# First-person-view freestyle quadcopter, 5-inch class

**Who and why**
- A firm rents quadcopters to flying schools. Learners fly through goggles and crash daily, so a unit must return to hire quickly.
- 4,000 units a year.

**Price**
- At most €320 ex works, without battery pack, radio and goggles.

**Flight**
- 22.2 V nominal. 29,500 rpm at the propellers at full throttle.
- Thrust at least 5 times take-off weight.
- Hover for 7.5 minutes at 200 W.
- Take-off mass at most 1.0 kg, with pack and action camera.

**Size**
- Fits a case bay of 340 × 310 × 85 mm with propellers and antennas on, and pack and action camera off.

**Must fit**
- Pack: six cells, 1,400 mAh, 274 g, XT60 plug, two straps of 20 × 1.5 mm.
- Action camera: up to 150 g, hinge with M5 bolt and 3.2 mm slots.
- Flight camera: 19 mm wide, M2 side screws, tilt set by hand from 10° to 45° up.
- The renter's spares: motors on 16 mm M3 pattern, propellers on M5, flight boards on 20 mm M3 square, video transmitter on 25 mm M2 square, SMA antenna.
- USB-C plug with a 12.35 × 6.5 mm grip, reached without tools.

**Hard use**
- Damage to one arm must not mean a new frame.
- Plugging in the pack must not burn the contacts.
- Lights visible from below and from both sides, so that an instructor can follow the craft.
- Outdoor use in dry weather, -10 to 40 °C.

**Design reasoning**

**1. Loads that the brief implies**

I budget 500 g for the bare craft. With pack and action camera it takes off at 0.5 + 0.274 + 0.15 = 0.924 kg, or 9.1 N. Five times that is 45 N, so each rotor must give 11.3 N. The pack holds 1.4 Ah × 22.2 V = 31 Wh, and the hover uses 200 W × 0.125 h = 25 Wh. In daily use, though, crashes load the frame more than flight does.

**2. Motors further apart across than fore and aft**

The motors stand 172 mm apart across and 145 mm apart fore and aft, with propellers of 129.5 mm.
- Across, 42.5 mm stays free between the discs. The body is 34.4 mm wide at the camera cage, which leaves about 4 mm a side.
- Fore and aft, the discs clear each other by 15.5 mm.
- A 145 mm square would leave only 15.5 mm for the body, so the blades would cut it.
- A 172 mm square would fit the case, but each arm would reach 122 mm from the centre instead of 112.5 mm, with more mass and more bending.

**3. Four separate arms, clamped between plates**

A one-piece cross needs fewer screws, but one bent arm scraps it. Here each 6 mm arm lies between a bottom and a middle plate of 3 mm. Two M3 screws from below hold it, and its root is forked round a third. With the two screws out, it slides off sideways and the other three stay clamped.

**4. Aluminium for the frame, because of the price**

Carbon laminate is lighter, but costs several times as much as aluminium plate. The price aim decides for 7075-T6. I win back some mass with hidden cuts:
- 2 mm pockets in the inner faces of the lower two plates;
- a 4 mm deep channel in each arm, under the motor wires' cover.

The arm's weakest section is where that channel starts, 63 mm from the motor's axis. It is 11.4 mm wide, with a section modulus of about 36 mm³. Full thrust gives 16 N × 63 mm / 36 mm³ = 28 MPa. At a yield stress of 500 MPa, the arm bends for good at about 500 × 36 / 63 = 285 N, some 30 times the craft's weight.

**5. Direct-drive rotors**

Gears would add mass and break in crashes. To reach 29,500 rpm on 22.2 V, a motor needs more than 1,330 rpm/V even without load. I take a 22 × 7 mm stator wound for 1,800 rpm/V: 39,960 rpm unloaded, which leaves a quarter for the load.
- Torque at 35 A: 35 × 60 / (2π × 1,800) = 0.186 N m. I rate the motor's peak at 0.18 N m.
- Shaft power: 0.18 × 3,089 rad/s = 556 W.
- Thrust, assuming 65% propeller efficiency: (0.65 × 556 × √(2 × 1.2 × 0.0132))^(2/3) = 16 N.

The lasting torque is estimated at 0.11 N m, so full throttle is for bursts.

Two 4 × 9 × 4 mm bearings carry the shaft. Thrust hangs on an M2.5 screw and washer under the lower bearing. An O-ring under the shaft's collar cushions the upper bearing when the craft lands hard.

**6. A fixed inlet with a soft start**

A loose battery lead can swing into a propeller, and its solder joints fatigue. The XT60 inlet is therefore fixed in the tail, facing back and 40° up. A board between inlet and speed controller switches on slowly, so the plug is home before the capacitors charge.

Hovering takes 200 / 22.2 = 9 A. Full throttle takes 4 × 35 = 140 A through a 60 A connector. At that current the pack is empty after 1.4 Ah / 140 A = 36 s. A larger connector would not fit the renter's packs, so this overload stays open. The flight controller, which measures the current, has to be set to bring it back to 60 A before the inlet overheats; that isn't done yet. How long a burst may last, a heating test has to give, at 40 °C and with one burst soon after another. Full thrust then lasts no longer than that.

**7. Camera tilt by friction**

A servo would cost money and break. Two TPU cushions, keyed in aluminium cheeks, are drawn against the camera by one M2 screw a side. The crossbar stops the camera at 3° and the bottom plate at 50°.

**8. Soft parts where the craft hits the ground**

Motor guards, tail, antenna bracket and action camera mount are TPU, which gives and springs back. Two of each motor's four screws hold its guard. The other two clamp the motor metal on metal, so it cannot work loose on a soft seat.

Printing needs no tooling, but 8,000 guards of each hand a year favour moulding: a €5,000 mould adds about €0.60 a piece in the first year. The side panels are moulded polycarbonate, held by tabs between the plates without screws.

**9. Wires, lights and ports**

- Three motor wires run along each arm under a sawn length of extruded cover.
- 12 AWG leads join inlet, soft-start board and speed controller.
- Light strips lie in a groove under each arm and behind each side panel, and a lamp board shines through the belly. All seven plug into one hub under the top plate.
- The flight controller's USB socket faces a port in the left panel, closed by a silicone plug.

**Making**

- Plates and arms: routed from 7075-T6 plate, anodised.
- Cheeks: milled from 6061-T6. Standoffs and crossbar: turned.
- Motor base and bell: turned and milled from 7075-T6. Shaft: turned, hardened and ground from 420 stainless. Flux ring: turned steel.
- Guards, tail, mount, bracket, cushions and holders: moulded TPU.
- Panels, light guides and propellers: moulded polycarbonate. Port plugs: moulded silicone.
- Battery pad: die-cut EPDM.
- Five circuit boards: FR4, with components placed and reflowed.
- Bought: wound stators, magnets, bearings, camera, transmitter, receiver, antennas, connectors and screws.

**Assembly and service**

1. Build the motors on the bench and balance each rotor.
2. Lay arms, receiver, buzzer and antenna bracket on the bottom plate. Add the middle plate, screws and standoffs.
3. Fit guards and motors. Seat the speed controller, solder it, and add the flight controller.
4. Stand the side panels in their slots. Lower the tail over the rear standoffs, with the soft-start board wired to it.
5. Slide in the camera cage from the front. Close the top plate with eight screws, four of which also hold the action camera mount.
6. Screw on the video antenna before applying power. Fit the propellers last.

To change an arm, take off the top plate, camera cage, side panel and flight controller, unplug the arm's light, unsolder three motor wires and undo the two arm screws.

**Check against the brief**

- Case bay of 340 × 310 × 85 mm: met, at 302 × 279 × 73 mm over propellers and antenna.
- Take-off mass: 0.92 kg on the budget; to be weighed.
- Thrust: 4 × 16 / 9.1 = 7 times the weight by calculation; to be tested. Held to 60 A, the craft keeps about 7 × (60 / 140)^(2/3) = 4 times, so the 5 times asked for are there only in bursts.
- 29,500 rpm: to be tested under load.
- Hover, 7.5 minutes at 200 W: to be tested. The ideal power with everything aboard is 77 W, so propeller, motor and controller together must reach 38%. That is tight, and the aluminium frame's mass counts against it.
- Camera tilt: met, 3° to 50° for the 10° to 45° asked.
- Pack, cameras, spares and USB: met by size. Strap ways are 21 mm wide for 20 mm, the camera's cushions 19 mm apart, and the action camera's slots 3.2 mm with a 5.3 mm bolt hole. Motors sit on 16 mm, boards on 20 mm, the transmitter on 25 mm; propeller stud M5, antenna socket SMA. The USB port is 12.6 × 6.8 mm for a 12.35 × 6.5 mm grip.
- Arm replacement: each arm comes out alone. Whether the plates, 1 mm thick at their pockets, stay flat under the 285 N that bends an arm isn't shown, and has to be worked out. The soldering makes it a bench job. That is slow for a unit that must return to hire quickly, so spare arms come in both hands, complete with motor, guard, light and glued wire cover. Three motor wires then remain to be soldered, and the whole change has to be timed.
- Contacts: soft start provided; to be tested.
- Lights: fitted below and on both sides; visibility to be tested.
- -10 to 40 °C: to be tested. The power transistors' temperature must be logged.
- Price: not costed; parts, tooling and labour have to be added up against the €320. The aluminium frame and the moulded parts serve it.

Weak spots:
- The inlet runs above its rating in bursts, and there is no fuse. Protection against a short circuit is missed. The soft-start board, which carries the whole current, must also switch off on a short circuit, yet let bursts of 140 A pass. Its tripping current and delay have to be worked out, and transistors chosen that survive breaking the short-circuit current; this has to be tested with a full pack. The inlet and its short leads ahead of the board stay unprotected.
- The camera's lens stands about 2 mm proud of the cheeks' sloping edge at 33° tilt, so a head-on hit can reach the glass. That edge must come forward, past the lens at every tilt.
- The tail's 4 mm wall behind the antenna socket may show sink marks; a moulding trial must settle whether to core it.
- The motor bearings have only shields, which do not keep out water or fine sand. Their life in sand must be tested, to set when they are changed.

The model below still lacks the short-circuit cut-off. No craft goes to a school until that is in, the current limit is set, and both are tested.

design.py (build123d, millimetres) builds the pieces and their assembly, and ends with product, the parts list, where each made piece names the folder of its shop programs. Its other words: bodies: what moves as one, the first standing still; joins: how the copies of a body hold; joints: a tree, each at 0 in the pose drawn; holds_by: the pair that keeps a setting, or hand, or load; loose: taken away before the rest moves; stops: copies that meet at the end of a range; cables: drawn only; order: each copy with the way it comes from, and how far; show: about six seconds of the product at work; yearly: how many are made in a year; spec: the ratings, loads, sizes and flows of such a product; drives: what moves each axis; tools: tool points with their payload; balances: it walks, flies, swims or balances. Part 1 of 3:

FILE: design.py
"""5-inch FPV freestyle quadcopter. The nose points to -y; the craft's left side is +x."""
import functools
import math

from build123d import *


# ---- Layout ----
MOTOR_X, MOTOR_Y = 86, 72.5
ARM_ANGLE = math.degrees(math.atan2(MOTOR_Y, MOTOR_X))
ARM_REACH = math.hypot(MOTOR_X, MOTOR_Y)
PLATE_T, ARM_T, TOP_T, BAY_H = 3, 6, 2, 22
Z_BOTTOM = 7
Z_ARM = Z_BOTTOM + PLATE_T
Z_MIDDLE = Z_ARM + ARM_T
Z_DECK = Z_MIDDLE + PLATE_T
Z_TOP = Z_DECK + BAY_H
Z_ROOF = Z_TOP + TOP_T
M3_CLEAR, M3_CORE, M2_CLEAR, PRESS_NUT_HOLE = 3.3, 2.5, 2.3, 4.2
CUT_R, POCKET_R = 1.1, 1.6  # least inside corners of routed and milled pieces, for cutters of 2 and 3

# Screw places on the +x side
STACK = [(10, -10), (10, 10)]  # 20 x 20 mm stack pattern
ARM_SCREWS = [(25, -21), (25, 21)]
POSTS = [(12.5, -25), (12.5, 25), (10, 71)]
CHEEK_FOOT, CHEEK_HEAD = (14.3, -71), (14.3, -61)
VTX_Y, VTX_PITCH = 48.5, 25  # 25 x 25 mm transmitter pattern
VTX_SCREWS = [(VTX_PITCH / 2, VTX_Y + way * VTX_PITCH / 2) for way in (-1, 1)]
BUZZER_Y, BUZZER_PORT, BUZZER_SCREW = -33.5, 7.6, (5, -39)
TAB_SLOT, TAB = (2.3, 4.4), (1.9, 2.4, 1.5)  # the side panels' tabs
TABS, FRONT_TAB, NOSE_TAB = [(12, 31.3), (12, 65.2)], (9.6, -38), (10, -49.5)

# ---- Plates: half outlines and windows; a third number is the corner's own radius ----
BOTTOM_EAR, MIDDLE_EAR, EAR_HALF, WAIST_HALF, WAIST_R = 38.5, 40.5, 6.1, 6.6, 10
CROTCH = (19.3, 24.8, 4)
BOTTOM_NOSE = [(5, -73.5), (10, -76), (17.2, -76, 0.5), (17.2, -57), (12.8, -50), (12.8, -33)]
BOTTOM_TAIL = [(10, 34.5, 1.6), (14.5, 40.5), (14.5, 58), (10, 60.5), (10, 64.5), (14.5, 70), (14.5, 74), (8.5, 75), (5, 72.3)]
BOTTOM_WINDOWS = [
    [(2.3, 57), (6.2, 59), (6.2, 66), (2.3, 66)],
    [(2.3, 47), (6.2, 44.5), (6.2, 54), (2.3, 51.5)],
    [(2.3, 33.5), (6.2, 35.5), (6.2, 42), (2.3, 40.5)],
    [(1.5, -24), (4.5, -25.5), (4.5, -17.8), (1.5, -16.3)],
    [(3, -65), (9, -63.7), (9, -59), (6, -56), (6, -48.5), (3, -47.3)],
]
BUZZER_ARC_R, BUZZER_ARC_W, BUZZER_ARC_SPAN = 7.8, 2.2, (-22, 55)
BELLY_WINDOWS = [(3.7, -1.9, 3.3, 9.2), (3.7, 5.4, 3.3, 3), (-2.1, 1.5, 6, 2.8), (-2.1, -2.5, 6, 2.8)]  # x, y, width, length
MIDDLE_NOSE = [(6, -42), (6, -31, POCKET_R), (14.2, -31)]  # its tongue carries the light hub
MIDDLE_TAIL = [(15, 30), (15, 75)]  # under the top plate
MIDDLE_WINDOWS = [(0, -20.5, 11, 9), (0, 23, 11, 13), (0, VTX_Y, 18.6, 28), (0, 68.5, 11, 8)]  # cable ways and vents
TOP_OUTLINE = [(4, -60.3), (11, -64.4), (17.2, -64.4, 0.5), (17.2, -45), (12.8, -41), (12.8, -33), (17.2, -27.5), (17.8, -22), (17.8, -14), (15.3, -10.5),
               (15.3, 10.5), (17.8, 14), (17.8, 21), (16.5, 23), (16.5, 28), (14.5, 30.5), (14.5, 66), (16.5, 69), (16.5, 75), (9, 75), (6.5, 73)]
TOP_VENTS = [
    [(2.3, 58), (7.7, 57.5), (7.5, 61.5), (4.3, 65.3), (2.3, 64.5)],
    [(1.8, 44.5), (4.3, 45), (7.5, 49.5), (7.5, 54.3), (4.3, 53.7), (1.8, 50)],
    [(2, 32.8), (4.6, 33.6), (7.5, 39.3), (7.5, 43), (5, 42), (2, 38)],
    [(2.8, 18.5), (6.2, 20), (6.2, 24), (2.8, 25.5)],
    [(3, 9), (7.2, 10), (7.2, 13.3), (3, 14.8)],
    [(5, -11.2), (8.6, -11.2), (8.6, -8.3), (5, -7)],
]
TOP_CENTRE_VENT = [(-3.7, -6), (-0.4, -6), (-0.4, -3.2), (4.6, -3.2), (4.6, 3.2), (-0.4, 3.2), (-0.4, 6), (-3.7, 6)]
TOP_FRONT_VENT = [(1.4, -24.5), (6.5, -24.5), (6.5, -19.5), (4.2, -17), (4, -12.5), (1.4, -12.5)]
TOP_NOSE_VENT = [(0, -53), (6, -44), (6, -36), (-6, -36), (-6, -44)]
PAD_T = 3  # keeps the pack off the screws' heads
PAD_OUTLINE = [(2, -12.3), (4.2, -15.5), (8.3, -19.2), (14.8, -12.3), (14.8, 20.5), (10, 21), (8.8, 25), (10, 29), (14.3, 30), (14.3, 66.3), (7.5, 67), (5.5, 70.5)]

POCKET_D = 2
POCKET_WING = [(13.4, 6.4), (6.4, 6.4, 3.5), (6.4, 13.6, 3.5), (13.6, 13.6, 3.5), (13.6, 8.3), (17.2, 8.3), (24.7, 15.1), (21.3, 17.7), (21.3, 21.3), (8.8, 21.3)]  # round the screws' bosses
POCKET_FRONT, POCKET_REAR = (8.8, -26.5), (8.8, 31)
POCKET_TAIL = [(8.8, 30), (8.3, 35.5), (12.7, 41.2), (12.7, 57), (8.2, 59.5), (8.2, 67.5)]

# ---- Arm and guard: about the motor's axis, x outward along the arm ----
ARM_HEEL, ARM_TOE, FORK_R = 7, 8.5, 1.7  # the root forks round the stack screw, so that an arm comes out sideways after two screws
FORK = [(ARM_HEEL, STACK[1][1] + FORK_R, 0.5), *[(STACK[1][0] + FORK_R, STACK[1][1] + way * FORK_R, FORK_R - 0.1) for way in (1, -1)], (ARM_TOE, STACK[1][1] - FORK_R, 0.5)]
ARM_ROOT = [(15, 30.5), (9.2, 28, 3), (ARM_HEEL, 20, 3), *FORK, (ARM_TOE, 6), (13, 0.1, 0.5), (15.6, 0.1, 0.3)]  # in the frame, between the plates
ARM_WAIST, ARM_NECK = (-36, 4.8), (-13, 4.4)
ARM_TIP = [(-7.4, -10.7), (0, -8.7, 4), (6.4, -10.9), (10.3, -6.4), (8.4, 0.3, 4), (15.8, 8.7), (11, 13), (0, 8.7, 4), (-7.4, 10.7)]
ROOT_WINDOW = [(8.9, 13.6), (13.6, 13.6, 2), (13.6, 5.8), (22.3, 13.7), (20.3, 21.7), (8.9, 21.7)]  # in the frame; lightens the aluminium arm
CHANNEL_W, CHANNEL_D, CHANNEL_END = 6.2, 4, 1  # under the wire cover; lightens the aluminium arm
MOTOR_PCD, SHAFT_WAY = 16, 10  # 16 mm M3 motor pattern
LIGHT_W, LIGHT_T, LIGHT_END, GROOVE_W, GROOVE_D = 2, 1.2, -15, 2.2, 1.2
LIGHT_START = BOTTOM_EAR + 2 - ARM_REACH
GROOVE_JOG = [(BOTTOM_EAR + 1, 0), (34.5, -3.6), (29, -3.6), (24, -2)]  # the light's lead passes the screw; from the frame's centre
GUARD_WALL, GUARD_PLAY, GUARD_FLOOR, GUARD_RIM_Z, GUARD_BACK, GUARD_RAMP = 1.5, 0.1, 1, 8.3, -14, 5.5
GUARD_SOLE = [(7.3, 0.92), (0, 0.38)]  # height, share of the outline
GUARD_COUNTERBORE, GUARD_CORE_D, GUARD_CORE_Z = 6.2, 5.5, 3
MOTOR_SEATS = [Z_ARM - GUARD_FLOOR, Z_ARM] * 2  # two screws hold the guard; the other two clamp metal on metal
COVER_FROM, COVER_TO = -67, -17
COVER_SECTION = [(3.1, 0), (4.8, 0), (4.8, 1), (4.2, 1.4), (3.6, 3.6), (1.4, 3.6), (1.1, 3.4), (0.8, 3.6)]
COVER_TUNNEL = [(2.8, 2.4)]

# ---- Motor 2207, 12 slots and 14 poles: heights from the top of the arm ----
BEARING_BORE, BEARING_D, BEARING_W, BEARING_SPLIT, BEARING_PRESS = 4, 9, 4, (5.6, 6), 0.01  # bearing 684
LOWER_BEARING_Z, UPPER_BEARING_Z, LAND_D = 2.4, 10.5, 7.6
FOOT_T, FOOT_D, LOBE_R, NECK_D, TUBE_D = 3.2, 14, 2.7, 12.2, 10.96  # under the bell
TUBE_TOP = UPPER_BEARING_Z + BEARING_W
STATOR_D, STATOR_H, STATOR_Z, STATOR_BORE, YOKE_D, TEETH, TOOTH_W, SHOE_W, SHOE_T = 22, 7, 7, 11, 13, 12, 1.7, 4.4, 0.8
COIL_FROM, COIL_TO, COIL_W, COIL_OVER = 6.7, 10, 3.2, 1.5
POLES, MAGNET_ARC, MAGNET_T, AIR_GAP, BOND = 14, 21, 1.2, 0.25, 0.02
MAGNET_R = STATOR_D / 2 + AIR_GAP
FINGER_H, FINGER_PLAY = 1.2, 0.25  # the bell's fingers space the magnets: height, and degrees of play a side
PUTTY_ARC, PUTTY_T, PUTTY_H = 30, 0.9, 0.3  # where and as much as the balancing machine asks, to G6.3
RING_BORE = 2 * (MAGNET_R + MAGNET_T + BOND)
BELL_D, RING_Z, RING_H, SPIGOT_H, SPIGOT_BORE = 27, 6.5, 9, 1.5, 23
RING_TOP = RING_Z + RING_H
RIM_TOP, DOME_Z, HUB_Z, SEAT_Z, SEAT_D, HUB_FLAT_D = 17, 15.9, 17.2, 20.4, 12.4, 10
SPOKES, SPOKE_W, WINDOW_FROM, WINDOW_TO = 6, 1.6, 6.6, 11.3
PROP_SHAFT_D, SHAFT_PRESS, COLLAR_D, COLLAR_Z, THREAD_Z, SHAFT_TOP = 5, 0.03, 6.8, 15.3, 25.5, 34.4  # M5 propeller seat
JOURNAL_PLAY = 0.01  # the shaft slides into its bearings by hand, and O-ring and washer hold their inner rings
JOURNAL_D, SHAFT_BORE, SHAFT_BORE_DEPTH, SHAFT_SCREW, SHAFT_SCREW_L, SHAFT_TAP_DEPTH = BEARING_BORE - JOURNAL_PLAY, 2.5, 8, 2.5, 5, 6  # inside the motor
SHAFT_CORE, WASHER_D, WASHER_T, ORING_CORD = 2.05, 5.4, 0.5, 1

# ---- Propeller 5.1 x 3.5, three blades ----
HUB_D, HUB_H, HUB_BORE, BLADES, CAMBER = 12.8, 7, 5.1, 3, 0.05
TRAILING_EDGE = 0.5
BLADE_Z, HUB_PARTING = 2.7, 1.2
ROOT_RELIEF = (3, 1)  # run and drop: the blades' roots stay off the bell, so that the hub sits on its flat face
BLADE = [  # radius, trailing edge, leading edge, rise between them, thickness; the root flares into the hub
    (4, -4.3, 4.5, 2.6, 4.2), (6.8, -4, 4.4, 4, 3.2), (10, -4.4, 5.3, 5.5, 2.4), (15, -5.2, 6.8, 6.8, 1.9), (22, -5.5, 7.7, 7.3, 1.6), (30, -4.9, 7.7, 5.9, 1.3), (40, -3.8, 7.1, 3.9, 1.1),
    (50, -2.9, 6.1, 2.6, 1), (57, -2.7, 5.1, 1.9, 0.9), (61, -2.8, 4.2, 1.6, 0.9), (63.3, -2.9, 2.7, 1.2, 0.9), (64.7, -2.9, 0, 0.6, 0.9)]

# ---- Camera cage: side view in (y, z) ----
CHEEK_IN, CHEEK_T, CHEEK_RELIEF, CHEEK_POCKET = 11.7, 5.5, 1.2, 2.5
CHEEK_OUTLINE = [(-76.2, Z_ARM, 0), (-64, Z_ARM, 0.3), (-64, 14.5), (-56, 32), (-54.5, 35.5), (-54.5, Z_TOP, 0.3), (-64.6, Z_TOP, 0), (-64.6, Z_ROOF, 0.3),
                 (-69.8, Z_ROOF), (-85.5, 15.5), (-85.5, 13), (-81, Z_BOTTOM), (-76.2, Z_BOTTOM, 0.3)]
CHEEK_WINDOW = [(-77, 14.3), (-68, 14.3), (-59.3, 33), (-58, 37.5), (-68.5, 37.5), (-78.3, 20)]
CHEEK_OPENINGS = [[(-71.3, 31), (-66, 31), (-63.3, 26.5), (-59.9, 33.3), (-58.7, 37.5), (-68.2, 37.5)], [(-76.7, 14.3), (-68.3, 14.3), (-68.3, 16.6), (-76.7, 16.6)]]
CHEEK_BAND = [(-90, 19), (-77, 19), (-75, 15), (-50, 15), (-50, 34.5), (-62, 34.5), (-64, 37), (-90, 37)]  # its floor; ramps of 45 degrees lead down to it
CHEEK_NOSE, CHEEK_BEVEL = CHEEK_OUTLINE[8:12] + [(-50, Z_BOTTOM), (-50, Z_ROOF)], 0.6
CHEEK_RELIEF_D = 2.2  # room for the cutter in the plates' seats
CROSSBAR_Y, CROSSBAR_Z, CROSSBAR_AF = -82, 14.6, 5
PIVOT_Y, PIVOT_Z, TILT, TILT_RANGE = -71, 23.4, 33, (3, 50)
CUSHION_R, CUSHION_CORNER, CUSHION_TURN, CUSHION_LIP = 8.4, 2.6, 55, 1.1
CAMERA_W, CAMERA_AHEAD, CAMERA_BEHIND, LENS_D, LENS_NECK, LENS_AHEAD, LENS_RING = 19, 2.5, 6, 13.6, 11.6, 10.2, 3.2  # 19 mm camera standard
LENS_DOME = 0.9
CAMERA_BACK, CAMERA_BACK_SIZE = 15, (11, 6)
WAVE_WASHER = (2.2, 5, 0.5)  # bore, outside, height
POST_D, POST_TAP = 5, 7.5

# ---- Action camera mount: three prongs on the 3.2 mm slot and M5 bolt standard ----
MOUNT_T, PEDESTAL_H, PRONG_Y, PRONG_Z, PRONG_R, PRONG_HOLE = 2.5, 2, -46.5, 51, 7, 5.3
PRONG_MID, PRONG_SLOT, PRONG_HALF, PRONG_HEEL, SLOT_REAR = 2.8, 3.2, 9.3, -35.3, -39
NUT_POCKET_AF, NUT_POCKET_DEPTH = 8, 2.5  # holds the nut of an M5 x 20 bolt
SPOT_FACE_D, SPOT_FACE_X = 10.6, 9  # seats the bolt's head, an M5 washer or a thumb screw's barrel
MOUNT_OUTLINE = [(4, -60.3), (11, -64.4), (17.2, -64.4, 2), (17.2, -45), (14, -42), (14, -37.5, 0.5), (12.8, -36.5, 0.5), (12.8, -32.5), (17.2, -27.5, 3), (17.2, -22.5, 3),
                 (14.5, -20.4, 3), (10, -20.4, 3), (7, -24.5)]
PEDESTAL_OUTLINE = [(5, -58.5), (9, -60), (12.3, -55.5), (12.3, -34), (9, -29.3), (5, -31.3)]
PEDESTAL_SLOPE = 1.6

# ---- Side panel: plan in (y, x), side view in (y, z) ----
PANEL_WALL, GUIDE_WALL, PANEL_PLAY, GUIDE_PLAY = 1.6, 1.4, 0.2, 0.15
PANEL_PLAN = [(-80, 17), (-57, 17), (-50, 12.8), (-33, 12.8), (-27.5, 17.2), (-23.5, 17.2), (-20, 18.2), (20, 18.2), (23.5, 16.9), (28, 16.9), (30.5, 15), (80, 15)]
HOOD_Z, USB_Z, PORT_W, PORT_H = 27, 32, 12.6, 6.8  # passes the 12.35 x 6.5 grip of a USB-C plug
PANEL_OUTLINE = [(-63.7, Z_ARM + 2 * PANEL_PLAY), (-31.3, Z_ARM + 2 * PANEL_PLAY), (-31.3, Z_DECK), (-21.7, Z_DECK), (-21.7, HOOD_Z), (21.7, HOOD_Z), (21.7, Z_DECK), (33.2, Z_DECK), (33.2, 28), (36, 31),
                 (61, 31), (63.7, 28), (63.7, Z_DECK), (67.8, Z_DECK), (66.7, Z_TOP - PANEL_PLAY), (12.5, Z_TOP - PANEL_PLAY), (10.5, 38.5), (-10.5, 38.5), (-12.5, Z_TOP - PANEL_PLAY),
                 (-54.2, Z_TOP - PANEL_PLAY), (-54.2, 35.4), (-55.7, 31.9), (-63.7, 14.4)]
PANEL_BULGES = [  # foot: x and outline; crown: x and outline
    (12.7, [(-68, 26), (-44, 29), (-40.5, 46), (-68, 46)], 16.9, [(-66, 35.5), (-47, 35.5), (-45, 44), (-66, 44)]),  # brow
    (14.9, [(33, 32), (64, 32), (64, 46), (33, 46)], 17.7, [(39, 37.5), (60, 37.5), (60, 44), (39, 44)]),  # scoop for a strap of 20 x 1.5
    (18.1, [(6.5, 22), (21, 22), (20, 32), (9, 32)], 22.3, [(11.5, 24), (15.5, 24), (15, 27), (13, 27)]),  # wire hoods
    (18.1, [(-21, 22), (-6.5, 22), (-9, 32), (-20, 32)], 22.3, [(-15.5, 24), (-11.5, 24), (-13, 27), (-15, 27)]),
    (12.7, [(-46, 6), (-36, 6), (-35.5, 12.7), (-40, 16.4), (-45, 16.4), (-48.3, 11)], 13.6, [(-45, 7), (-37, 7), (-36.7, 12.3), (-40.4, 15.3), (-44.4, 15.3), (-47, 11)]),  # boss
]
LIGHT_WINDOWS = [
    [(-59.5, 17.3), (-56.3, 15.5), (-53.8, 15.8), (-52, 20.3), (-58.3, 19.8)],
    [(-50.5, 23.8), (-48.5, 22.8), (-46.5, 26.8), (-44.3, 26.8), (-40.3, 33.4), (-41.6, 34), (-44.8, 29.2), (-47.7, 29.2)],
    [(-44.8, 17), (-40, 17), (-35.3, 13.2), (-34.4, 14.4), (-39.5, 18.5), (-44.3, 18.5)],
    [(-34.3, 28), (-30.3, 28), (-30.3, 29.5), (-34.3, 29.5)],
    [(-34.3, 31), (-30.3, 31), (-30.3, 32.5), (-34.3, 32.5)],
]
GUIDE_OUTLINE = [(-60.8, 14), (-50, 14), (-48, 11.8), (-33, 11.8), (-33, 26), (-29.3, 27), (-29.3, 35), (-47, 35), (-54, 25), (-60.8, 20)]  # behind the panel
PANEL_VENTS = [[(10.5, 34), (14, 34), (17, 32.5), (17.6, 33.7), (14.3, 35.3), (10.5, 35.3)], [(-10.5, 34), (-14, 34), (-17, 32.5), (-17.6, 33.7), (-14.3, 35.3), (-10.5, 35.3)],
               [(37, 36.3), (39, 34.7), (43, 34.7), (43, 36), (39.5, 36), (37.8, 37.3)]]
PANEL_LIGHT = (-42, 21.5, 13, 4, 1.5)  # y, z, length, width, thickness
PLUG_NECK, PLUG_LIP, PLUG_TIGHT, PLUG_BARB, PLUG_NOSE = PANEL_WALL + 0.1, 0.3, 0.4, 0.4, 0.6
PLUG_FLANGE_T, PLUG_TAB_W, PLUG_TAB_REACH, PLUG_GRIP = 1, 6, 9.5, 2.2  # the pull tab hangs below the panel's edge

# ---- Tail: inlet and antenna look up and back ----
TAIL_RISE, TAIL_FOOT = 40, 68.3
INLET_AT, SMA_AT = (89.8, 48), (94, 31.7)
TAIL_PLAN = [(14.9, 66), (16.9, 69), (16.9, 87), (15.6, 87.6), (15.6, 105.3), (14.2, 106.8)]
TAIL_FRONT, TAIL_HALF, TAIL_INSIDE, TAIL_BACK, TAIL_END, INLET_WALL, SMA_WALL = 67.1, 11.4, 12.8, 87.9, 96.7, 4.5, 4
ROOF_UP, SHOULDER_UP, ROOF_WALL, FACE_DOWN, CHIN = 6, 4.2, 1.7, 6, 8.3
TAIL_FIN = [(103, Z_DECK), (106.8, 23.3), (103, 28), (93.5, 28), (92, 30.3), (96, 36.5), (94.6, 41.5)]
FIN_HOLE, FIN_HOLE_AT, SLEEVE_D, SLEEVE_BORE = 2, (103, 23.4), 7.8, 5.1
ROOF_BEVEL, ROOF_NOSE = 1.6, [(6.3, 73.3), (9.6, 75.9)]  # the nose fills the top plate's notch
ROOF_RIBS, RIB_PITCH, RIB_W, RIB_H = 7, 2, 0.8, 0.3
XT60_W, XT60_H, XT60_DEPTH, XT60_FLANGE, XT60_FLANGE_T, XT60_SCREWS, XT60_PINS, XT60_PIN_D, XT60_TAILS = 15.8, 8.2, 13.5, 27, 2, 20.5, 7.2, 3.5, 2.6  # XT60E1-M panel plug
XT60_CUP_D, SQUARE_NUT = 4.1, (4, 1.2)  # DIN 562 M2: the inlet's body keeps it from turning
SMA_D, SMA_PITCH, SMA_STUB, SMA_FLANGE, SMA_FLANGE_H, SMA_FLANGE_T, SMA_SCREWS, SMA_TAIL, SMA_TAIL_D = 6.35, 0.706, 9, 16, 5.6, 1.6, 12.2, 7, 4  # SMA, 1/4-36
SMA_NUT_AF, SMA_NUT_FROM, SMA_NUT_TO = 8, 3.6, 9.8
ANTENNA = [(3.1, 17), (2.7, 21), (2.2, 26), (1.6, 45)]  # radius, up to this height
CAP_FOOT, CAP_TOP, ANTENNA_L = 13.4, 11.6, 58
SMA_HOLE, SMA_FLANGE_HOLE, SPACER_BORE = 4.5, 2.6, 3.2
SMA_SEAT_W, SMA_SEAT_H = 20, 12  # a pad between the fins carries the socket's whole flange
BRACKET_IN, BRACKET_OUT, BRACKET_PARTING, BRACKET_BAR = 11.3, 14.8, 7.3, (66.5, 75)
BRACKET_BEVEL = [(12.4, 64), (BRACKET_OUT, 68.5)]
BRACKET_FIN = [(64, Z_ARM), (75.6, Z_ARM), (76, 8), (83, 6), (87.2, 1), (91.7, 0.5), (97.2, 2.2), (99.3, BRACKET_PARTING), (95, Z_MIDDLE), (64, Z_MIDDLE)]
DIPOLE_Y, DIPOLE_SPAN, DIPOLE_D, DIPOLE_END, DIPOLE_BOSS, DIPOLE_STEM = 93, 148, 5.6, 4.4, 18.5, 13  # half a wave at 915 MHz
DIPOLE_ROD_D, DIPOLE_CAP_D, DIPOLE_CAP_L = 1.8, 3.6, 12
DIPOLE_SEAT, DIPOLE_THROAT, DIPOLE_MOUTH, COAX_NOTCH = 4.2, 3.4, 6.5, 3  # the antenna snaps in from above

# ---- Electronics ----
BOARD_T, BOARD_R, GROMMET_HOLE, GROMMET_D, GROMMET_LIP, PRESS_NUT_H = 1.6, 2, 4, 5.6, 2.2, 1.5
GROMMET_H = 2 * GROMMET_LIP + BOARD_T
ESC_W, ESC_L, FC_W, FC_L = 35, 42, 30.5, 27
Z_ESC = Z_DECK + PRESS_NUT_H + GROMMET_LIP
Z_FC = Z_ESC + GROMMET_H
PHASE_X, PHASE_Y = 15.4, (2.1, 14.7, 18.6)
SUPPLY_PAD, ESC_SOCKET = (6.4, 18.1), (0, -18)
FC_SOCKETS = {"esc": (0, -10.6), "video": (0, 10.6), "receiver": (-12.3, 0), "gps": (-7, 0), "lights": (-1.7, 0.3)}
SOCKET_H = 4.3
CAP_D, CAP_L, CAP_PITCH, CAP_LEG, CAP_LEG_HOLE, CAP_LEG_Y, CAP_Y, CAP_Z = 10, 20, 5, 0.6, 0.9, 19, 22, 34
SUPPLY_D, SUPPLY_CORE, SUPPLY_LANE, SHRINK_D = 4.5, 2.4, (8.3, 30.7), 5.2  # 12 AWG; x and z in the saddle; the heat-shrink over the inlet's cups
SADDLE_Y, SADDLE_T, SADDLE_TIGHT, SADDLE_ARCH = 33.7, 3, 0.2, (12, 7)
SADDLE_OUTLINE = [(9, Z_DECK), (9, 23.5), (12.6, 27.5), (12.6, 34.5), (4, Z_TOP + SADDLE_TIGHT)]
SPARK_W, SPARK_L, SPARK_TONGUE, SPARK_PAD_X = 25, 19.6, (8.9, 4), 9.4  # the tongues' x and width; where the front leads are soldered
HOLDER_Y, Z_SPARK = 63.3, 31.6  # the anti-spark board lies in the draught of the rear bay
Z_SPARK_LEADS = Z_SPARK + BOARD_T + SUPPLY_CORE / 2  # the leads are stripped from the board's edge on, and their cores lie on its pads
BELLY_W, BELLY_L, BELLY_T, BELLY_INLET, BELLY_PITCH = 14, 14, 1, (-1, -5.5), 1.8
FOAM_W, FOAM_T = 12, 2
LIGHT_HUB_W, LIGHT_HUB_L, LIGHT_HUB_Y, LIGHT_HUB_PITCH = 14, 23, -36.7, (6.2, 5.4)  # under the top plate, where a hand reaches its plugs
CORE_D, CORE_PITCH, Z_LOOM, Z_LOW_LOOM = 0.8, 0.85, Z_TOP - 2.2, Z_TOP - 3.6  # a strap passes over the looms
Z_FLOOR, Z_CEILING = Z_ARM - POCKET_D, Z_MIDDLE + POCKET_D  # of the room between the plates' pockets
VTX_W, VTX_POST, VTX_POST_H, VTX_H, VTX_FINS = 29, 4, 2, 5, 7
RECEIVER, RECEIVER_Y = (13, 19, 3.5), 50
BUZZER_D, BUZZER_H = 9.4, 5.5
DRAFT = 1


# ================= Helpers =================
def shape(points, radius=0):
    """A face from its corners, each rounded by its own third number or by radius."""
    edges, ends = [], []
    for before, corner, after in zip(points[-1:] + points[:-1], points, points[1:] + points[:1]):
        p, r = Vector(corner[:2]), corner[2] if len(corner) > 2 else radius
        u, v = (Vector(before[:2]) - p).normalized(), (Vector(after[:2]) - p).normalized()
        half = math.radians(u.get_angle(v)) / 2
        if r == 0 or half > 1.56:
            ends.append((p, p))
            continue
        ends.append((p + u * (r / math.tan(half)), p + v * (r / math.tan(half))))
        edges.append(Edge.make_three_point_arc(ends[-1][0], p + (u + v).normalized() * (r / math.sin(half) - r), ends[-1][1]))
    edges += [Edge.make_line(a[1], b[0]) for a, b in zip(ends, ends[1:] + ends[:1])]
    face = Face(Wire(edges))
    return face if face.normal_at().Z > 0 else -face


def flipped(points):
    return [(-p[0], *p[1:]) for p in points]


def pairs(points):
    return points + flipped(points)


def whole(half):
    """The outline of a symmetric piece from its +x half."""
    return half + flipped(half)[::-1]


def grown(points, by):
    """An anticlockwise outline, moved outward."""
    out = []
    for before, corner, after in zip(points[-1:] + points[:-1], points, points[1:] + points[:1]):
        p = Vector(corner[:2])
        a, b = ((q - r).normalized().cross(Vector(0, 0, 1)) for q, r in ((p, Vector(before[:2])), (Vector(after[:2]), p)))
        p += (a + b) * (by / (1 + a.dot(b)))
        out.append((p.X, p.Y, *corner[2:]))
    return out


def lean(height, angle=DRAFT):
    return height * math.tan(math.radians(angle))


def along_arm(s, v):
    """The place in the frame that lies s from the centre along the rear left arm, and v beside it."""
    p = Vector(s, v).rotate(Axis.Z, ARM_ANGLE)
    return p.X, p.Y


def on_arm(point):
    """A place in the frame, seen from the rear left motor."""
    p = (Vector(point[:2]) - Vector(MOTOR_X, MOTOR_Y)).rotate(Axis.Z, -ARM_ANGLE)
    return (p.X, p.Y, *point[2:])


def cross(reach):
    """The +x half of the four ears that clamp the arms."""
    rear = [along_arm(reach, -EAR_HALF), along_arm(reach, EAR_HALF), CROTCH]
    waist = (WAIST_HALF / math.sin(math.radians(ARM_ANGLE)), 0, WAIST_R)
    return [(p[0], -p[1], *p[2:]) for p in rear[::-1]] + [waist] + rear


def plate_pocket(front, rear):
    """The pocket over or under the arms' roots, with its own two ends."""
    return shape(whole(front + [(p[0], -p[1], *p[2:]) for p in POCKET_WING[::-1]] + POCKET_WING + rear), POCKET_R)


def side(x):
    """The side view's plane at x: its sketches are in (y, z)."""
    return Plane.YZ.offset(x)


def tail_plane(at):
    """A face of the tail: x across, y up along the face, z out of it."""
    rise = math.radians(TAIL_RISE)
    return Plane((0, *at), x_dir=(-1, 0, 0), z_dir=(0, math.cos(rise), math.sin(rise)))


INLET, SMA = tail_plane(INLET_AT), tail_plane(SMA_AT)


def tail_point(plane, up, out):
    p = plane.from_local_coords((0, up, out))
    return p.Y, p.Z


def motor_holes():
    return PolarLocations(MOTOR_PCD / 2, 4, 45)


def turned(profile):
    """The face of a turned piece in (radius, z)."""
    return Plane.XZ * shape(profile)


# ================= Frame =================
def make_bottom_plate():
    with BuildPart() as plate:
        with BuildSketch():
            add(shape(whole(BOTTOM_NOSE + cross(BOTTOM_EAR) + BOTTOM_TAIL), CUT_R))
            for window in BOTTOM_WINDOWS:
                add([shape(window, CUT_R), shape(flipped(window), CUT_R)], mode=Mode.SUBTRACT)
            for x, y, width, length in BELLY_WINDOWS:
                with Locations((x, y)):
                    RectangleRounded(width, length, CUT_R, mode=Mode.SUBTRACT)
            start, span = BUZZER_ARC_SPAN
            for angle in (start, 180 - start - span):
                with BuildLine(mode=Mode.PRIVATE):
                    arc = CenterArc((0, BUZZER_Y), BUZZER_ARC_R, angle, span)
                SlotArc(arc, BUZZER_ARC_W, mode=Mode.SUBTRACT)
        extrude(amount=PLATE_T)
        with BuildSketch(Plane.XY.offset(PLATE_T)):
            add(plate_pocket([POCKET_FRONT], POCKET_TAIL))
            with Locations(*pairs([NOSE_TAB])):
                SlotOverall(TAB_SLOT[1], TAB_SLOT[0], rotation=90)
        extrude(amount=-POCKET_D, mode=Mode.SUBTRACT)
        with Locations((0, BUZZER_Y)):
            Hole(BUZZER_PORT / 2)
        with Locations(*pairs(STACK + ARM_SCREWS + POSTS + [CHEEK_FOOT])):
            Hole(M3_CLEAR / 2)
        with Locations(*pairs([BUZZER_SCREW])):
            Hole(M2_CLEAR / 2)
    return plate.part


def make_middle_plate():
    with BuildPart() as plate:
        with BuildSketch():
            add(shape(whole(MIDDLE_NOSE + cross(MIDDLE_EAR) + MIDDLE_TAIL), CUT_R))
            for x, y, width, length in MIDDLE_WINDOWS:
                with Locations((x, y)):
                    RectangleRounded(width, length, 2 * CUT_R, mode=Mode.SUBTRACT)
            with Locations(*pairs(TABS)):
                SlotOverall(TAB_SLOT[1], TAB_SLOT[0], rotation=90, mode=Mode.SUBTRACT)
        extrude(amount=PLATE_T)
        with BuildSketch():
            add(plate_pocket([POCKET_FRONT], [POCKET_REAR]))
        extrude(amount=POCKET_D, mode=Mode.SUBTRACT)
        with Locations(*pairs(STACK + ARM_SCREWS)):
            Hole(PRESS_NUT_HOLE / 2)
        with Locations(*pairs(POSTS)):
            Hole(M3_CLEAR / 2)
        with Locations(*pairs(VTX_SCREWS)):
            Hole(M2_CLEAR / 2)
    return plate.part


def top_vents():
    return [shape(vent, CUT_R) for vent in TOP_VENTS + [flipped(vent) for vent in TOP_VENTS] + [TOP_CENTRE_VENT]]


def make_top_plate():
    with BuildPart() as plate:
        with BuildSketch():
            add(shape(whole(TOP_OUTLINE), CUT_R))
            add(top_vents(), mode=Mode.SUBTRACT)
            add([shape(vent, CUT_R) for vent in (TOP_FRONT_VENT, flipped(TOP_FRONT_VENT), TOP_NOSE_VENT)], mode=Mode.SUBTRACT)
            with Locations(*pairs(TABS + [FRONT_TAB])):
                SlotOverall(TAB_SLOT[1], TAB_SLOT[0], rotation=90, mode=Mode.SUBTRACT)
        extrude(amount=TOP_T)
        with Locations(*pairs(POSTS + [CHEEK_HEAD])):
            Hole(M3_CLEAR / 2)
    return plate.part


def make_battery_pad():
    with BuildPart() as pad:
        with BuildSketch():
            add(shape(whole(PAD_OUTLINE), 1))
            add(top_vents(), mode=Mode.SUBTRACT)
        extrude(amount=PAD_T)
    return pad.part


def groove_path():
    return [(LIGHT_END, 0)] + [(s - ARM_REACH, v) for s, v in GROOVE_JOG]


def make_arm_right():
    """Front right and rear left."""
    (waist_x, waist), (neck_x, neck) = ARM_WAIST, ARM_NECK
    outline = [on_arm(p) for p in [CROTCH] + ARM_ROOT + [(*along_arm(17.5, -WAIST_HALF), WAIST_R / 2)]]
    outline += [(waist_x, -waist, 100), (neck_x, -neck, 2)] + ARM_TIP + [(neck_x, neck, 2), (waist_x, waist, 100)]
    with BuildPart() as arm:
        with BuildSketch():
            add(shape(outline, CUT_R))
            add(shape([on_arm(p) for p in ROOT_WINDOW], CUT_R), mode=Mode.SUBTRACT)
        extrude(amount=ARM_T)
        with BuildSketch(Plane.XY.offset(ARM_T)), Locations(((COVER_FROM + COVER_TO) / 2, 0)):
            SlotOverall(COVER_TO - COVER_FROM - 2 * CHANNEL_END, CHANNEL_W)
        extrude(amount=-CHANNEL_D, mode=Mode.SUBTRACT)
        with BuildSketch():
            for a, b in zip(groove_path(), groove_path()[1:]):
                SlotCenterPoint(((a[0] + b[0]) / 2, (a[1] + b[1]) / 2), b, GROOVE_W)
        extrude(amount=GROOVE_D, mode=Mode.SUBTRACT)
        Hole(SHAFT_WAY / 2)
        with motor_holes():
            Hole(M3_CLEAR / 2)
        with Locations(*[on_arm(p) for p in (ARM_SCREWS[1], POSTS[1])]):
            Hole(M3_CLEAR / 2)
    return arm.part


def make_arm_left():
    """Front left and rear right."""
    return mirror(make_arm_right(), Plane.XZ)


def guard_outline():
    inner = [(ARM_NECK[0] + 0.7, -ARM_NECK[1])] + ARM_TIP + [(ARM_NECK[0] + 0.7, ARM_NECK[1])]
    return grown([p[:2] for p in inner], GUARD_WALL + GUARD_PLAY)


def motor_seats(way=1):
    """Where the heads of a motor's four screws bear; way is 1 for the right guard and -1 for its mirror."""
    return [Pos(Z=z) * hole for hole, z in zip(motor_holes().local_locations, MOTOR_SEATS[::way])]


def make_guard_right():
    """A cup round the arm's tip; its sole is the foot. z = 0 is the floor."""
    outline, height = guard_outline(), Z_MIDDLE - GUARD_RIM_Z
    (neck_x, neck), corner = ARM_NECK, 2
    pocket = grown([(2 * GUARD_BACK, -neck - 0.1, 0), (neck_x, -neck, 2)] + ARM_TIP + [(neck_x, neck, 2), (2 * GUARD_BACK, neck + 0.1, 0)], GUARD_PLAY)
    with BuildPart() as guard:
        with BuildSketch(Plane.XY.offset(Z_MIDDLE)):
            add(shape(grown(outline, -lean(height, 0.7)), corner))
        for z, share in [(GUARD_RIM_Z, 1)] + GUARD_SOLE:
            with BuildSketch(Plane.XY.offset(z)):
                add(shape([(x * share, y * share) for x, y in outline], corner * share))
        loft(ruled=True)
        for z, by in ((Z_ARM, 0), (Z_MIDDLE, lean(ARM_T, 0.7))):
            with BuildSketch(Plane.XY.offset(z)):
                add(shape(grown(pocket, by), CUT_R))
        loft(ruled=True, mode=Mode.SUBTRACT)
        with BuildSketch(Plane.XZ):
            Polygon((GUARD_BACK - 1, Z_ARM - 0.5), (GUARD_BACK + GUARD_RAMP + 1, Z_MIDDLE + 1), (GUARD_BACK - 1, Z_MIDDLE + 1), align=None)
        extrude(amount=BELL_D, both=True, mode=Mode.SUBTRACT)
        with BuildSketch(Plane.XY.offset(Z_ARM)):  # cored to an even wall
            Circle(GUARD_CORE_D / 2)
        extrude(amount=GUARD_CORE_Z - Z_ARM, taper=2 * DRAFT, mode=Mode.SUBTRACT)
        with Locations(*motor_seats()):
            Cone(GUARD_COUNTERBORE / 2 + lean(Z_ARM), GUARD_COUNTERBORE / 2, Z_ARM, align=(Align.CENTER, Align.CENTER, Align.MAX), mode=Mode.SUBTRACT)
            Hole(M3_CLEAR / 2)
    return guard.part


def make_guard_left():
    return mirror(make_guard_right(), Plane.XZ)


def cover_section():
    return COVER_SECTION + flipped(COVER_SECTION)[::-1] + flipped(COVER_TUNNEL) + COVER_TUNNEL


def make_wire_cover():
    with BuildPart() as cover:
        with BuildSketch(Plane.YZ):
            add(shape(cover_section()))
        extrude(amount=COVER_TO - COVER_FROM)
    return cover.part


def make_standoff():
    with BuildPart() as post:
        Cylinder(POST_D / 2, BAY_H, align=(Align.CENTER, Align.CENTER, Align.MIN))
        chamfer(post.edges().filter_by(GeomType.CIRCLE), 0.3)
        Hole(M3_CORE / 2)
        with Locations((0, 0, 0), (0, 0, BAY_H)):
            Cylinder(1.5, 2 * POST_TAP, mode=Mode.SUBTRACT)
    return post.part


# ================= Camera cage =================
def cushion_outline(by=0):
    """The rounded triangle that keys a cushion in its cheek, about the pivot."""
    corners = [Vector(CUSHION_R + 2 * by, 0).rotate(Axis.Z, CUSHION_TURN + 120 * k) for k in range(3)]
    return shape([(p.X, p.Y) for p in corners], CUSHION_CORNER + by)


def cheek_corner_reliefs():
    """The cutter runs into the two corners where the plates' edges sit, so that these seat."""
    step = CHEEK_RELIEF_D / 2 * 0.6
    return [(CHEEK_OUTLINE[0][0] + step, Z_ARM - step), (CHEEK_OUTLINE[6][0] + step, Z_TOP + step)]


def make_cheek_left():
    """x = 0 is the inner face; y and z are the frame's."""
    with BuildPart() as cheek:
        with BuildSketch(side(0)):
            add(shape(CHEEK_OUTLINE, 1.5))
            with Locations(*cheek_corner_reliefs()):
                Circle(CHEEK_RELIEF_D / 2, mode=Mode.SUBTRACT)
            add([shape(opening, CUT_R) for opening in CHEEK_OPENINGS], mode=Mode.SUBTRACT)
            with Locations((PIVOT_Y, PIVOT_Z)):
                add(cushion_outline(), mode=Mode.SUBTRACT)
        extrude(amount=CHEEK_T)
        with BuildPart(mode=Mode.SUBTRACT):
            rim = side(CHEEK_T - CHEEK_BEVEL)
            extrude(rim * shape(grown(CHEEK_NOSE, 1)), amount=CHEEK_BEVEL)
            extrude(rim * shape(CHEEK_NOSE, 1.5), amount=CHEEK_BEVEL, taper=45, mode=Mode.SUBTRACT)
        with BuildSketch(side(CHEEK_T - CHEEK_RELIEF)):
            add(shape(CHEEK_BAND, 2))
        extrude(amount=CHEEK_RELIEF, taper=-45, mode=Mode.SUBTRACT)
        with BuildSketch(side(CHEEK_T)):
            add(shape(CHEEK_WINDOW, CUT_R))
        extrude(amount=-CHEEK_POCKET, mode=Mode.SUBTRACT)
        with Locations(side(CHEEK_T)), Locations((CROSSBAR_Y, CROSSBAR_Z)):
            Hole(M3_CLEAR / 2)
        with Locations((CHEEK_HEAD[0] - CHEEK_IN, CHEEK_HEAD[1], Z_TOP), (CHEEK_FOOT[0] - CHEEK_IN, CHEEK_FOOT[1], Z_ARM)):
            Hole(1.5, 4.5)
    return cheek.part


def make_cheek_right():
    return mirror(make_cheek_left(), Plane.YZ)


def make_crossbar():
    with BuildPart() as bar:
        with BuildSketch():
            RegularPolygon(CROSSBAR_AF / 2, 6, major_radius=False)
        extrude(amount=2 * CHEEK_IN)
        Hole(M3_CORE / 2)
        with Locations((0, 0, 0), (0, 0, 2 * CHEEK_IN)):
            Cylinder(1.5, 2 * POST_TAP, mode=Mode.SUBTRACT)
    return bar.part


def make_camera_cushion():
    """z = 0 bears on the camera."""
    lip_t = CHEEK_IN - CAMERA_W / 2
    with BuildPart() as cushion:
        with BuildSketch():
            add(cushion_outline(CUSHION_LIP))
        extrude(amount=lip_t)
        with BuildSketch(Plane.XY.offset(lip_t)):
            add(cushion_outline())
        extrude(amount=CHEEK_T - CHEEK_POCKET)
        Hole(M2_CLEAR / 2)
    return cushion.part


def make_camera():
    """About its pivot, looking along -y."""
    with BuildPart() as camera:
        with BuildSketch(Plane.XZ.offset(CAMERA_AHEAD)):
            RectangleRounded(CAMERA_W, CAMERA_W, 1.5)
        extrude(amount=-CAMERA_AHEAD - CAMERA_BEHIND)
        chamfer(camera.faces().sort_by(Axis.Y)[0].edges(), 0.8)
        for behind, size in ((CAMERA_BEHIND, (CAMERA_W - 2, CAMERA_W - 2)), (CAMERA_BACK, CAMERA_BACK_SIZE)):
            with BuildSketch(Plane.XZ.offset(-behind)):
                RectangleRounded(*size, 1)
        loft(ruled=True)
        with BuildSketch():
            ring, lens, neck = LENS_RING - LENS_AHEAD, LENS_D / 2, LENS_NECK / 2
            add(shape([(0, -CAMERA_AHEAD), (0, -LENS_AHEAD), (lens, -LENS_AHEAD, 0.6), (lens, ring), (neck, ring), (neck, ring + 1.2), (lens, ring + 1.2), (lens, -CAMERA_AHEAD)]))
        revolve(axis=Axis.Y)
        with BuildSketch():
            with BuildLine():
                glass = TangentArc((0, -LENS_AHEAD - LENS_DOME), (neck, -LENS_AHEAD), tangent=(1, 0))
                Polyline(glass @ 1, (0, -LENS_AHEAD), glass @ 0)
            make_face()
        revolve(axis=Axis.Y)
        with Locations(side(CAMERA_W / 2), side(-CAMERA_W / 2)):
            Hole(1, 3.6)
    return camera.part


def make_action_camera_mount():
    """x and y are the frame's; z = 0 lies on the top plate."""
    deck, centre = MOUNT_T + PEDESTAL_H, PRONG_Z - Z_ROOF
    height = centre + PRONG_R
    with BuildPart() as mount:
        with BuildSketch():
            add(shape(whole(MOUNT_OUTLINE), 1))
        extrude(amount=MOUNT_T)
        for z, by in ((MOUNT_T, 0), (deck, -PEDESTAL_SLOPE)):
            with BuildSketch(Plane.XY.offset(z)):
                add(shape(grown(whole(PEDESTAL_OUTLINE), by)))
        loft(ruled=True)
        with BuildPart():
            with BuildSketch(side(0)):
                with BuildLine():
                    front, rear = (Vector(PRONG_Y, centre) + Vector(PRONG_R, 0).rotate(Axis.Z, angle) for angle in (175, 35))
                    ThreePointArc(front, (PRONG_Y, height), rear)
                    Polyline(rear, (PRONG_HEEL, deck), (front.X - lean(front.Y - deck, 5), deck), front)
                make_face()
            extrude(amount=PRONG_HALF + 1, both=True)
            with BuildSketch(Plane.XY.offset(deck)):
                Rectangle(2 * PRONG_HALF, 200)
            extrude(amount=height, taper=DRAFT, mode=Mode.INTERSECT)
        slot_front = PRONG_Y - PRONG_R - 0.8
        with BuildSketch(), Locations(*pairs([((PRONG_MID + PRONG_SLOT) / 2, (slot_front + SLOT_REAR) / 2)])):
            Rectangle(PRONG_SLOT - lean(2 * centre, 0.6), SLOT_REAR - slot_front)
        extrude(amount=height + 1, taper=-0.6, mode=Mode.SUBTRACT)
        with BuildSketch(Plane.XY.offset(deck)), Locations(*pairs([((PRONG_MID + PRONG_SLOT) / 2, SLOT_REAR)])):
            Rectangle(PRONG_SLOT - lean(2 * (centre - deck), 0.6), 2 * (PRONG_HEEL - SLOT_REAR) + 1)
        extrude(amount=height, taper=-0.6, mode=Mode.SUBTRACT)
        with Locations(side(0)), Locations((PRONG_Y, centre)):
            Cylinder(PRONG_HOLE / 2, 4 * PRONG_HALF, mode=Mode.SUBTRACT)
        with BuildSketch(side(NUT_POCKET_DEPTH - PRONG_HALF)), Locations((PRONG_Y, centre)):
            RegularPolygon(NUT_POCKET_AF / 2, 6, major_radius=False)
        extrude(amount=-2 * NUT_POCKET_DEPTH, mode=Mode.SUBTRACT)
        with BuildSketch(side(SPOT_FACE_X)), Locations((PRONG_Y, centre)):
            Circle(SPOT_FACE_D / 2)
        extrude(amount=PRONG_HALF, mode=Mode.SUBTRACT)
        with Locations(*pairs([POSTS[0], CHEEK_HEAD])):
            Hole(M3_CLEAR / 2)
    return mount.part


# ================= Side panels =================
@functools.cache
def panel_form():
    """All that lies inboard of the left panel's outer skin."""
    with BuildPart() as form:
        with BuildSketch():
            add(shape([(x, y) for y, x in PANEL_PLAN] + [(0, PANEL_PLAN[-1][0]), (0, PANEL_PLAN[0][0])]))
        extrude(amount=Z_ROOF + 12)
        for foot_x, foot, crown_x, crown in PANEL_BULGES:
            for x, outline in ((foot_x, foot), (crown_x, crown)):
                with BuildSketch(side(x)):
                    add(shape(outline))
            loft(ruled=True)
    return form.part

def panel_lugs():
    """Place, the face of the plate that it enters, and the way in."""
    return [(NOSE_TAB, PANEL_OUTLINE[0][1], -1)] + [(tab, Z_DECK, -1) for tab in TABS] + [(tab, Z_TOP - PANEL_PLAY, 1) for tab in TABS + [FRONT_TAB]]


def make_side_panel_left():
    """In the frame's coordinates."""
    with BuildPart() as panel:
        with BuildSketch(side(5)):
            add(shape(PANEL_OUTLINE))
            add([shape(window) for window in LIGHT_WINDOWS + PANEL_VENTS], mode=Mode.SUBTRACT)
            with Locations((0, USB_Z)):
                RectangleRounded(PORT_W, PORT_H, 1.5, mode=Mode.SUBTRACT)
        extrude(amount=20)
        add(panel_form(), mode=Mode.INTERSECT)
        with Locations((-PANEL_WALL, 0, 0)):
            add(panel_form(), mode=Mode.SUBTRACT)
        for (x, y), z, way in panel_lugs():
            with Locations((x, y, z)):
                Box(TAB[0], TAB[1], 2 * TAB[2])
            with Locations((x + TAB[0] / 2, y, z - way * TAB[2] / 2)):
                Box(TAB[0], TAB[1], TAB[2])
    return panel.part


def make_side_panel_right():
    return mirror(make_side_panel_left(), Plane.YZ)


def make_light_guide_left():
    """Lies behind the panel's front, and fills its windows. In the frame's coordinates."""
    with BuildPart() as guide:
        with BuildSketch(side(5)):
            add(shape(GUIDE_OUTLINE))
        extrude(amount=20)
        with Locations((-PANEL_WALL, 0, 0)):
            add(panel_form(), mode=Mode.INTERSECT)
        with BuildSketch(side(5)):
            for window in LIGHT_WINDOWS:
                add(shape(grown(window, -GUIDE_PLAY)))
        extrude(amount=20)
        add(panel_form(), mode=Mode.INTERSECT)
        with Locations((-PANEL_WALL - GUIDE_WALL, 0, 0)):
            add(panel_form(), mode=Mode.SUBTRACT)
    return guide.part


def make_light_guide_right():
    return mirror(make_light_guide_left(), Plane.YZ)


def make_port_plug():
    """z = 0 lies on the panel."""
    with BuildPart() as plug:
        with BuildSketch():
            RectangleRounded(PORT_W + 4 * PLUG_LIP, PORT_H + 4 * PLUG_LIP, 2)
            RectangleRounded(PLUG_TAB_W, PLUG_TAB_REACH, 1, align=(Align.CENTER, Align.MAX))
        extrude(amount=PLUG_FLANGE_T)
        with BuildSketch(), Locations((0, 1 - PLUG_TAB_REACH)):
            SlotOverall(PLUG_TAB_W, 2)
        extrude(amount=PLUG_GRIP)
        with BuildSketch():
            RectangleRounded(PORT_W + PLUG_TIGHT, PORT_H + PLUG_TIGHT, 1.5)
        extrude(amount=-PLUG_NECK)
        for z, by in ((PLUG_NECK, PLUG_BARB), (PLUG_NECK + PLUG_NOSE, -PLUG_LIP)):
            with BuildSketch(Plane.XY.offset(-z)):
                RectangleRounded(PORT_W + 2 * by, PORT_H + 2 * by, 1.5 + by)
        loft(ruled=True)
    return plug.part


# ================= Tail =================
def tail_slope(up, z):
    """The y at which a line along the inlet's axis, that far up from it, has this height."""
    y0, z0 = tail_point(INLET, up, 0)
    return y0 + (z - z0) / math.tan(math.radians(TAIL_RISE))


def tail_recess():
    """The room between the fins, from the antenna's face backward."""
    chin = SMA.to_local_coords(INLET.from_local_coords((0, -CHIN, 0))).Y
    sill, back = tail_point(SMA, (SMA_AT[0] - TAIL_END) / math.sin(math.radians(TAIL_RISE)), 0), TAIL_FIN[1][0] + 1
    with BuildPart() as recess:
        with BuildSketch(side(0)):
            add(shape([(TAIL_END, Z_DECK - 1), (back, Z_DECK - 1), tail_point(SMA, chin, 25), tail_point(SMA, chin, 0), sill]))
        extrude(amount=TAIL_INSIDE + 1, both=True)
        with BuildSketch():
            add(shape(whole([(TAIL_INSIDE - lean(back - TAIL_BACK), TAIL_BACK), (TAIL_INSIDE, back)])))
        extrude(amount=Z_ROOF + 12, mode=Mode.INTERSECT)
    return recess.part


def tail_hollow():
    """The room under the roof and its shoulders, open below and to the front."""
    front, (wall_y, wall_z) = TAIL_FRONT - 5, tail_point(SMA, 0, -SMA_WALL)
    sma_face = lambda y: (y, wall_z - (y - wall_y) / math.tan(math.radians(TAIL_RISE)))
    low = (TAIL_BACK - INLET_AT[0] + INLET_WALL * math.cos(math.radians(TAIL_RISE))) / math.sin(math.radians(TAIL_RISE))
    with BuildPart() as hollow:
        for up, half in ((SHOULDER_UP - ROOF_WALL, TAIL_INSIDE), (ROOF_UP - ROOF_WALL, TAIL_HALF - ROOF_WALL)):
            with BuildPart():
                with BuildSketch(side(0)):
                    add(shape([(front, Z_DECK - 1), (TAIL_END - 1.8, Z_DECK - 1), sma_face(TAIL_END - 2), sma_face(TAIL_BACK + 0.2), tail_point(INLET, -low, -INLET_WALL),
                               tail_point(INLET, up, -INLET_WALL), (tail_slope(up, Z_TOP - 2), Z_TOP - 2), (front, Z_TOP - 2)]))
                extrude(amount=TAIL_INSIDE + 1, both=True)
                with BuildSketch(Plane.XZ):
                    add(shape(whole([(half + lean(INLET_AT[1] - Z_DECK), Z_DECK - 2), (half, INLET_AT[1] + 1)])))
                extrude(amount=-110, mode=Mode.INTERSECT)
    return hollow.part


def tail_side(up):
    """The side view, with its top that far up from the inlet's axis; its front lies under the top plate."""
    seat, lip, brow = Z_TOP - PANEL_PLAY, TOP_OUTLINE[-2][1] + 0.3, tail_point(INLET, up, 0)
    eaves = (lip + 0.1, brow[1] - (brow[0] - lip - 0.1) * math.tan(math.radians(TAIL_RISE)))
    return shape([(TAIL_FOOT, Z_DECK)] + TAIL_FIN + [tail_point(INLET, -FACE_DOWN, 0), brow, eaves, (lip, seat), (TAIL_FRONT, seat)])


def tail_moulding():
    with BuildPart() as tail:
        extrude(side(0) * tail_side(ROOF_UP), amount=TAIL_HALF, both=True)
        with BuildSketch(Plane.XY.offset(Z_TOP - PANEL_PLAY)):
            add(shape(whole(ROOF_NOSE)))
        extrude(amount=2 * TOP_T, taper=DRAFT)
        with BuildSketch(INLET):
            add(shape(whole([(TAIL_HALF - ROOF_BEVEL, ROOF_UP), (TAIL_HALF, SHOULDER_UP), (TAIL_HALF, 2 * ROOF_UP)])))
        extrude(amount=-30, mode=Mode.SUBTRACT)
        extrude(side(0) * tail_side(SHOULDER_UP), amount=TAIL_PLAN[1][0] + 1, both=True)
        with BuildSketch(Plane.XY.offset(Z_DECK)):
            add(shape(whole(TAIL_PLAN)))
        extrude(amount=40, taper=0.6, mode=Mode.INTERSECT)
        with BuildSketch(SMA):
            Rectangle(SMA_SEAT_W, SMA_SEAT_H)
        extrude(amount=-SMA_WALL, taper=-2 * DRAFT)
        add(tail_hollow(), mode=Mode.SUBTRACT)
        add(tail_recess(), mode=Mode.SUBTRACT)
        with Locations(*[(x, y, Z_DECK) for x, y in pairs(POSTS[2:])]):
            Cone(SLEEVE_D / 2 - lean(BAY_H, 0.6), SLEEVE_D / 2 - 0.1, BAY_H - 1, align=(Align.CENTER, Align.CENTER, Align.MIN))
            Cone(SLEEVE_BORE / 2 + lean(BAY_H, 0.6), SLEEVE_BORE / 2, BAY_H, align=(Align.CENTER, Align.CENTER, Align.MIN), mode=Mode.SUBTRACT)
        roof = Plane(INLET.from_local_coords((0, ROOF_UP - RIB_H, -7)), x_dir=(1, 0, 0), z_dir=INLET.y_dir)
        with BuildSketch(roof), GridLocations(RIB_PITCH, 1, ROOF_RIBS, 1):
            Rectangle(RIB_W, 11)
        extrude(amount=2 * RIB_H)
        with BuildSketch(INLET.offset(-XT60_DEPTH)):
            Rectangle(XT60_W + 0.1, XT60_H + 0.1)
        extrude(amount=XT60_DEPTH + 1, taper=-DRAFT, mode=Mode.SUBTRACT)
    return tail.part


def make_tail_housing():
    """In the frame's coordinates."""
    with BuildPart() as tail:
        add(tail_moulding())
        with Locations(INLET), GridLocations(XT60_SCREWS, 1, 2, 1):
            Hole(M2_CLEAR / 2, INLET_WALL + 0.5)
        with Locations(SMA):
            Hole(SMA_HOLE / 2, SMA_WALL + 0.5)
            with GridLocations(SMA_SCREWS, 1, 2, 1):
                Hole(M2_CLEAR / 2, SMA_WALL + 0.5)
        with Locations(side(0)), Locations(FIN_HOLE_AT):
            Cylinder(FIN_HOLE / 2, 40, mode=Mode.SUBTRACT)
    return tail.part


def make_antenna_bracket():
    """Two fins on a bar that lies between the plates. In the frame's coordinates."""
    (bar_from, bar_to), rise = BRACKET_BAR, Z_MIDDLE - BRACKET_PARTING
    with BuildPart() as bracket:
        with BuildSketch(side(0)):
            add(shape([(y + lean(z - Z_ARM) * (y < bar_from), z) for y, z in BRACKET_FIN]))
        extrude(amount=BRACKET_OUT + 1, both=True)
        with BuildSketch(Plane.XZ):
            fin = [(BRACKET_OUT, BRACKET_PARTING), (BRACKET_OUT - lean(rise), Z_MIDDLE), (BRACKET_IN + lean(rise), Z_MIDDLE), (BRACKET_IN, BRACKET_PARTING),
                   (BRACKET_IN + lean(BRACKET_PARTING), 0), (BRACKET_OUT - lean(BRACKET_PARTING), 0)]
            add([shape(fin), shape(flipped(fin))])
        extrude(amount=-110, mode=Mode.INTERSECT)
        with BuildSketch(Plane.XY.offset(Z_ARM)):
            bevel = BRACKET_BEVEL + [(BRACKET_OUT + 1, BRACKET_BEVEL[1][1]), (BRACKET_OUT + 1, BRACKET_BEVEL[0][1])]
            add([shape(bevel), shape(flipped(bevel))])
        extrude(amount=ARM_T, taper=-DRAFT, mode=Mode.SUBTRACT)
        with BuildSketch(Plane.XY.offset(Z_ARM)), Locations((0, (bar_from + bar_to) / 2)):
            Rectangle(BRACKET_IN + BRACKET_OUT, bar_to - bar_from)
        extrude(amount=ARM_T, taper=DRAFT)
        with BuildSketch(Plane.XY.offset(Z_MIDDLE)), Locations((0, (bar_from + bar_to) / 2)):  # the antenna's lead passes here
            Rectangle(COAX_NOTCH, 2 * (bar_to - bar_from))
        extrude(amount=-COAX_NOTCH - 0.5, taper=2 * DRAFT, mode=Mode.SUBTRACT)
        with Locations(*[(x, y, Z_ARM) for x, y in pairs(POSTS[2:])]):
            Cone(SLEEVE_BORE / 2, SLEEVE_BORE / 2 + lean(ARM_T), ARM_T, align=(Align.CENTER, Align.CENTER, Align.MIN), mode=Mode.SUBTRACT)
        with Locations(side(0)), Locations((DIPOLE_Y, BRACKET_PARTING)):
            Cylinder(DIPOLE_SEAT / 2, 40, mode=Mode.SUBTRACT)
        with BuildSketch(side(0)), Locations((DIPOLE_Y, BRACKET_PARTING)):
            add(shape(whole([(DIPOLE_THROAT / 2, 0), (DIPOLE_THROAT / 2 + lean(DIPOLE_SEAT), DIPOLE_SEAT), (DIPOLE_MOUTH / 2, rise)])))
        extrude(amount=BRACKET_OUT + 1, both=True, mode=Mode.SUBTRACT)
    return bracket.part


def make_receiver_antenna():
    """A T dipole along x; its stem points to -y."""
    tip, cap, rod, boss, hub = DIPOLE_SPAN / 2, DIPOLE_CAP_D / 2, DIPOLE_ROD_D / 2, DIPOLE_END / 2, DIPOLE_D / 2
    with BuildPart() as dipole:
        with BuildSketch():
            add(shape(whole([(tip, 0), (tip, cap, 1.2), (tip - DIPOLE_CAP_L + 3, cap), (tip - DIPOLE_CAP_L, rod), (DIPOLE_BOSS, rod), (DIPOLE_BOSS, boss, 0.6),
                             (BRACKET_IN - 0.2, boss), (BRACKET_IN - 1.5, hub)])))
        revolve(axis=Axis.X)
        with BuildSketch(Plane.XZ):
            Circle(boss)
        extrude(amount=DIPOLE_STEM, taper=4)
    return dipole.part
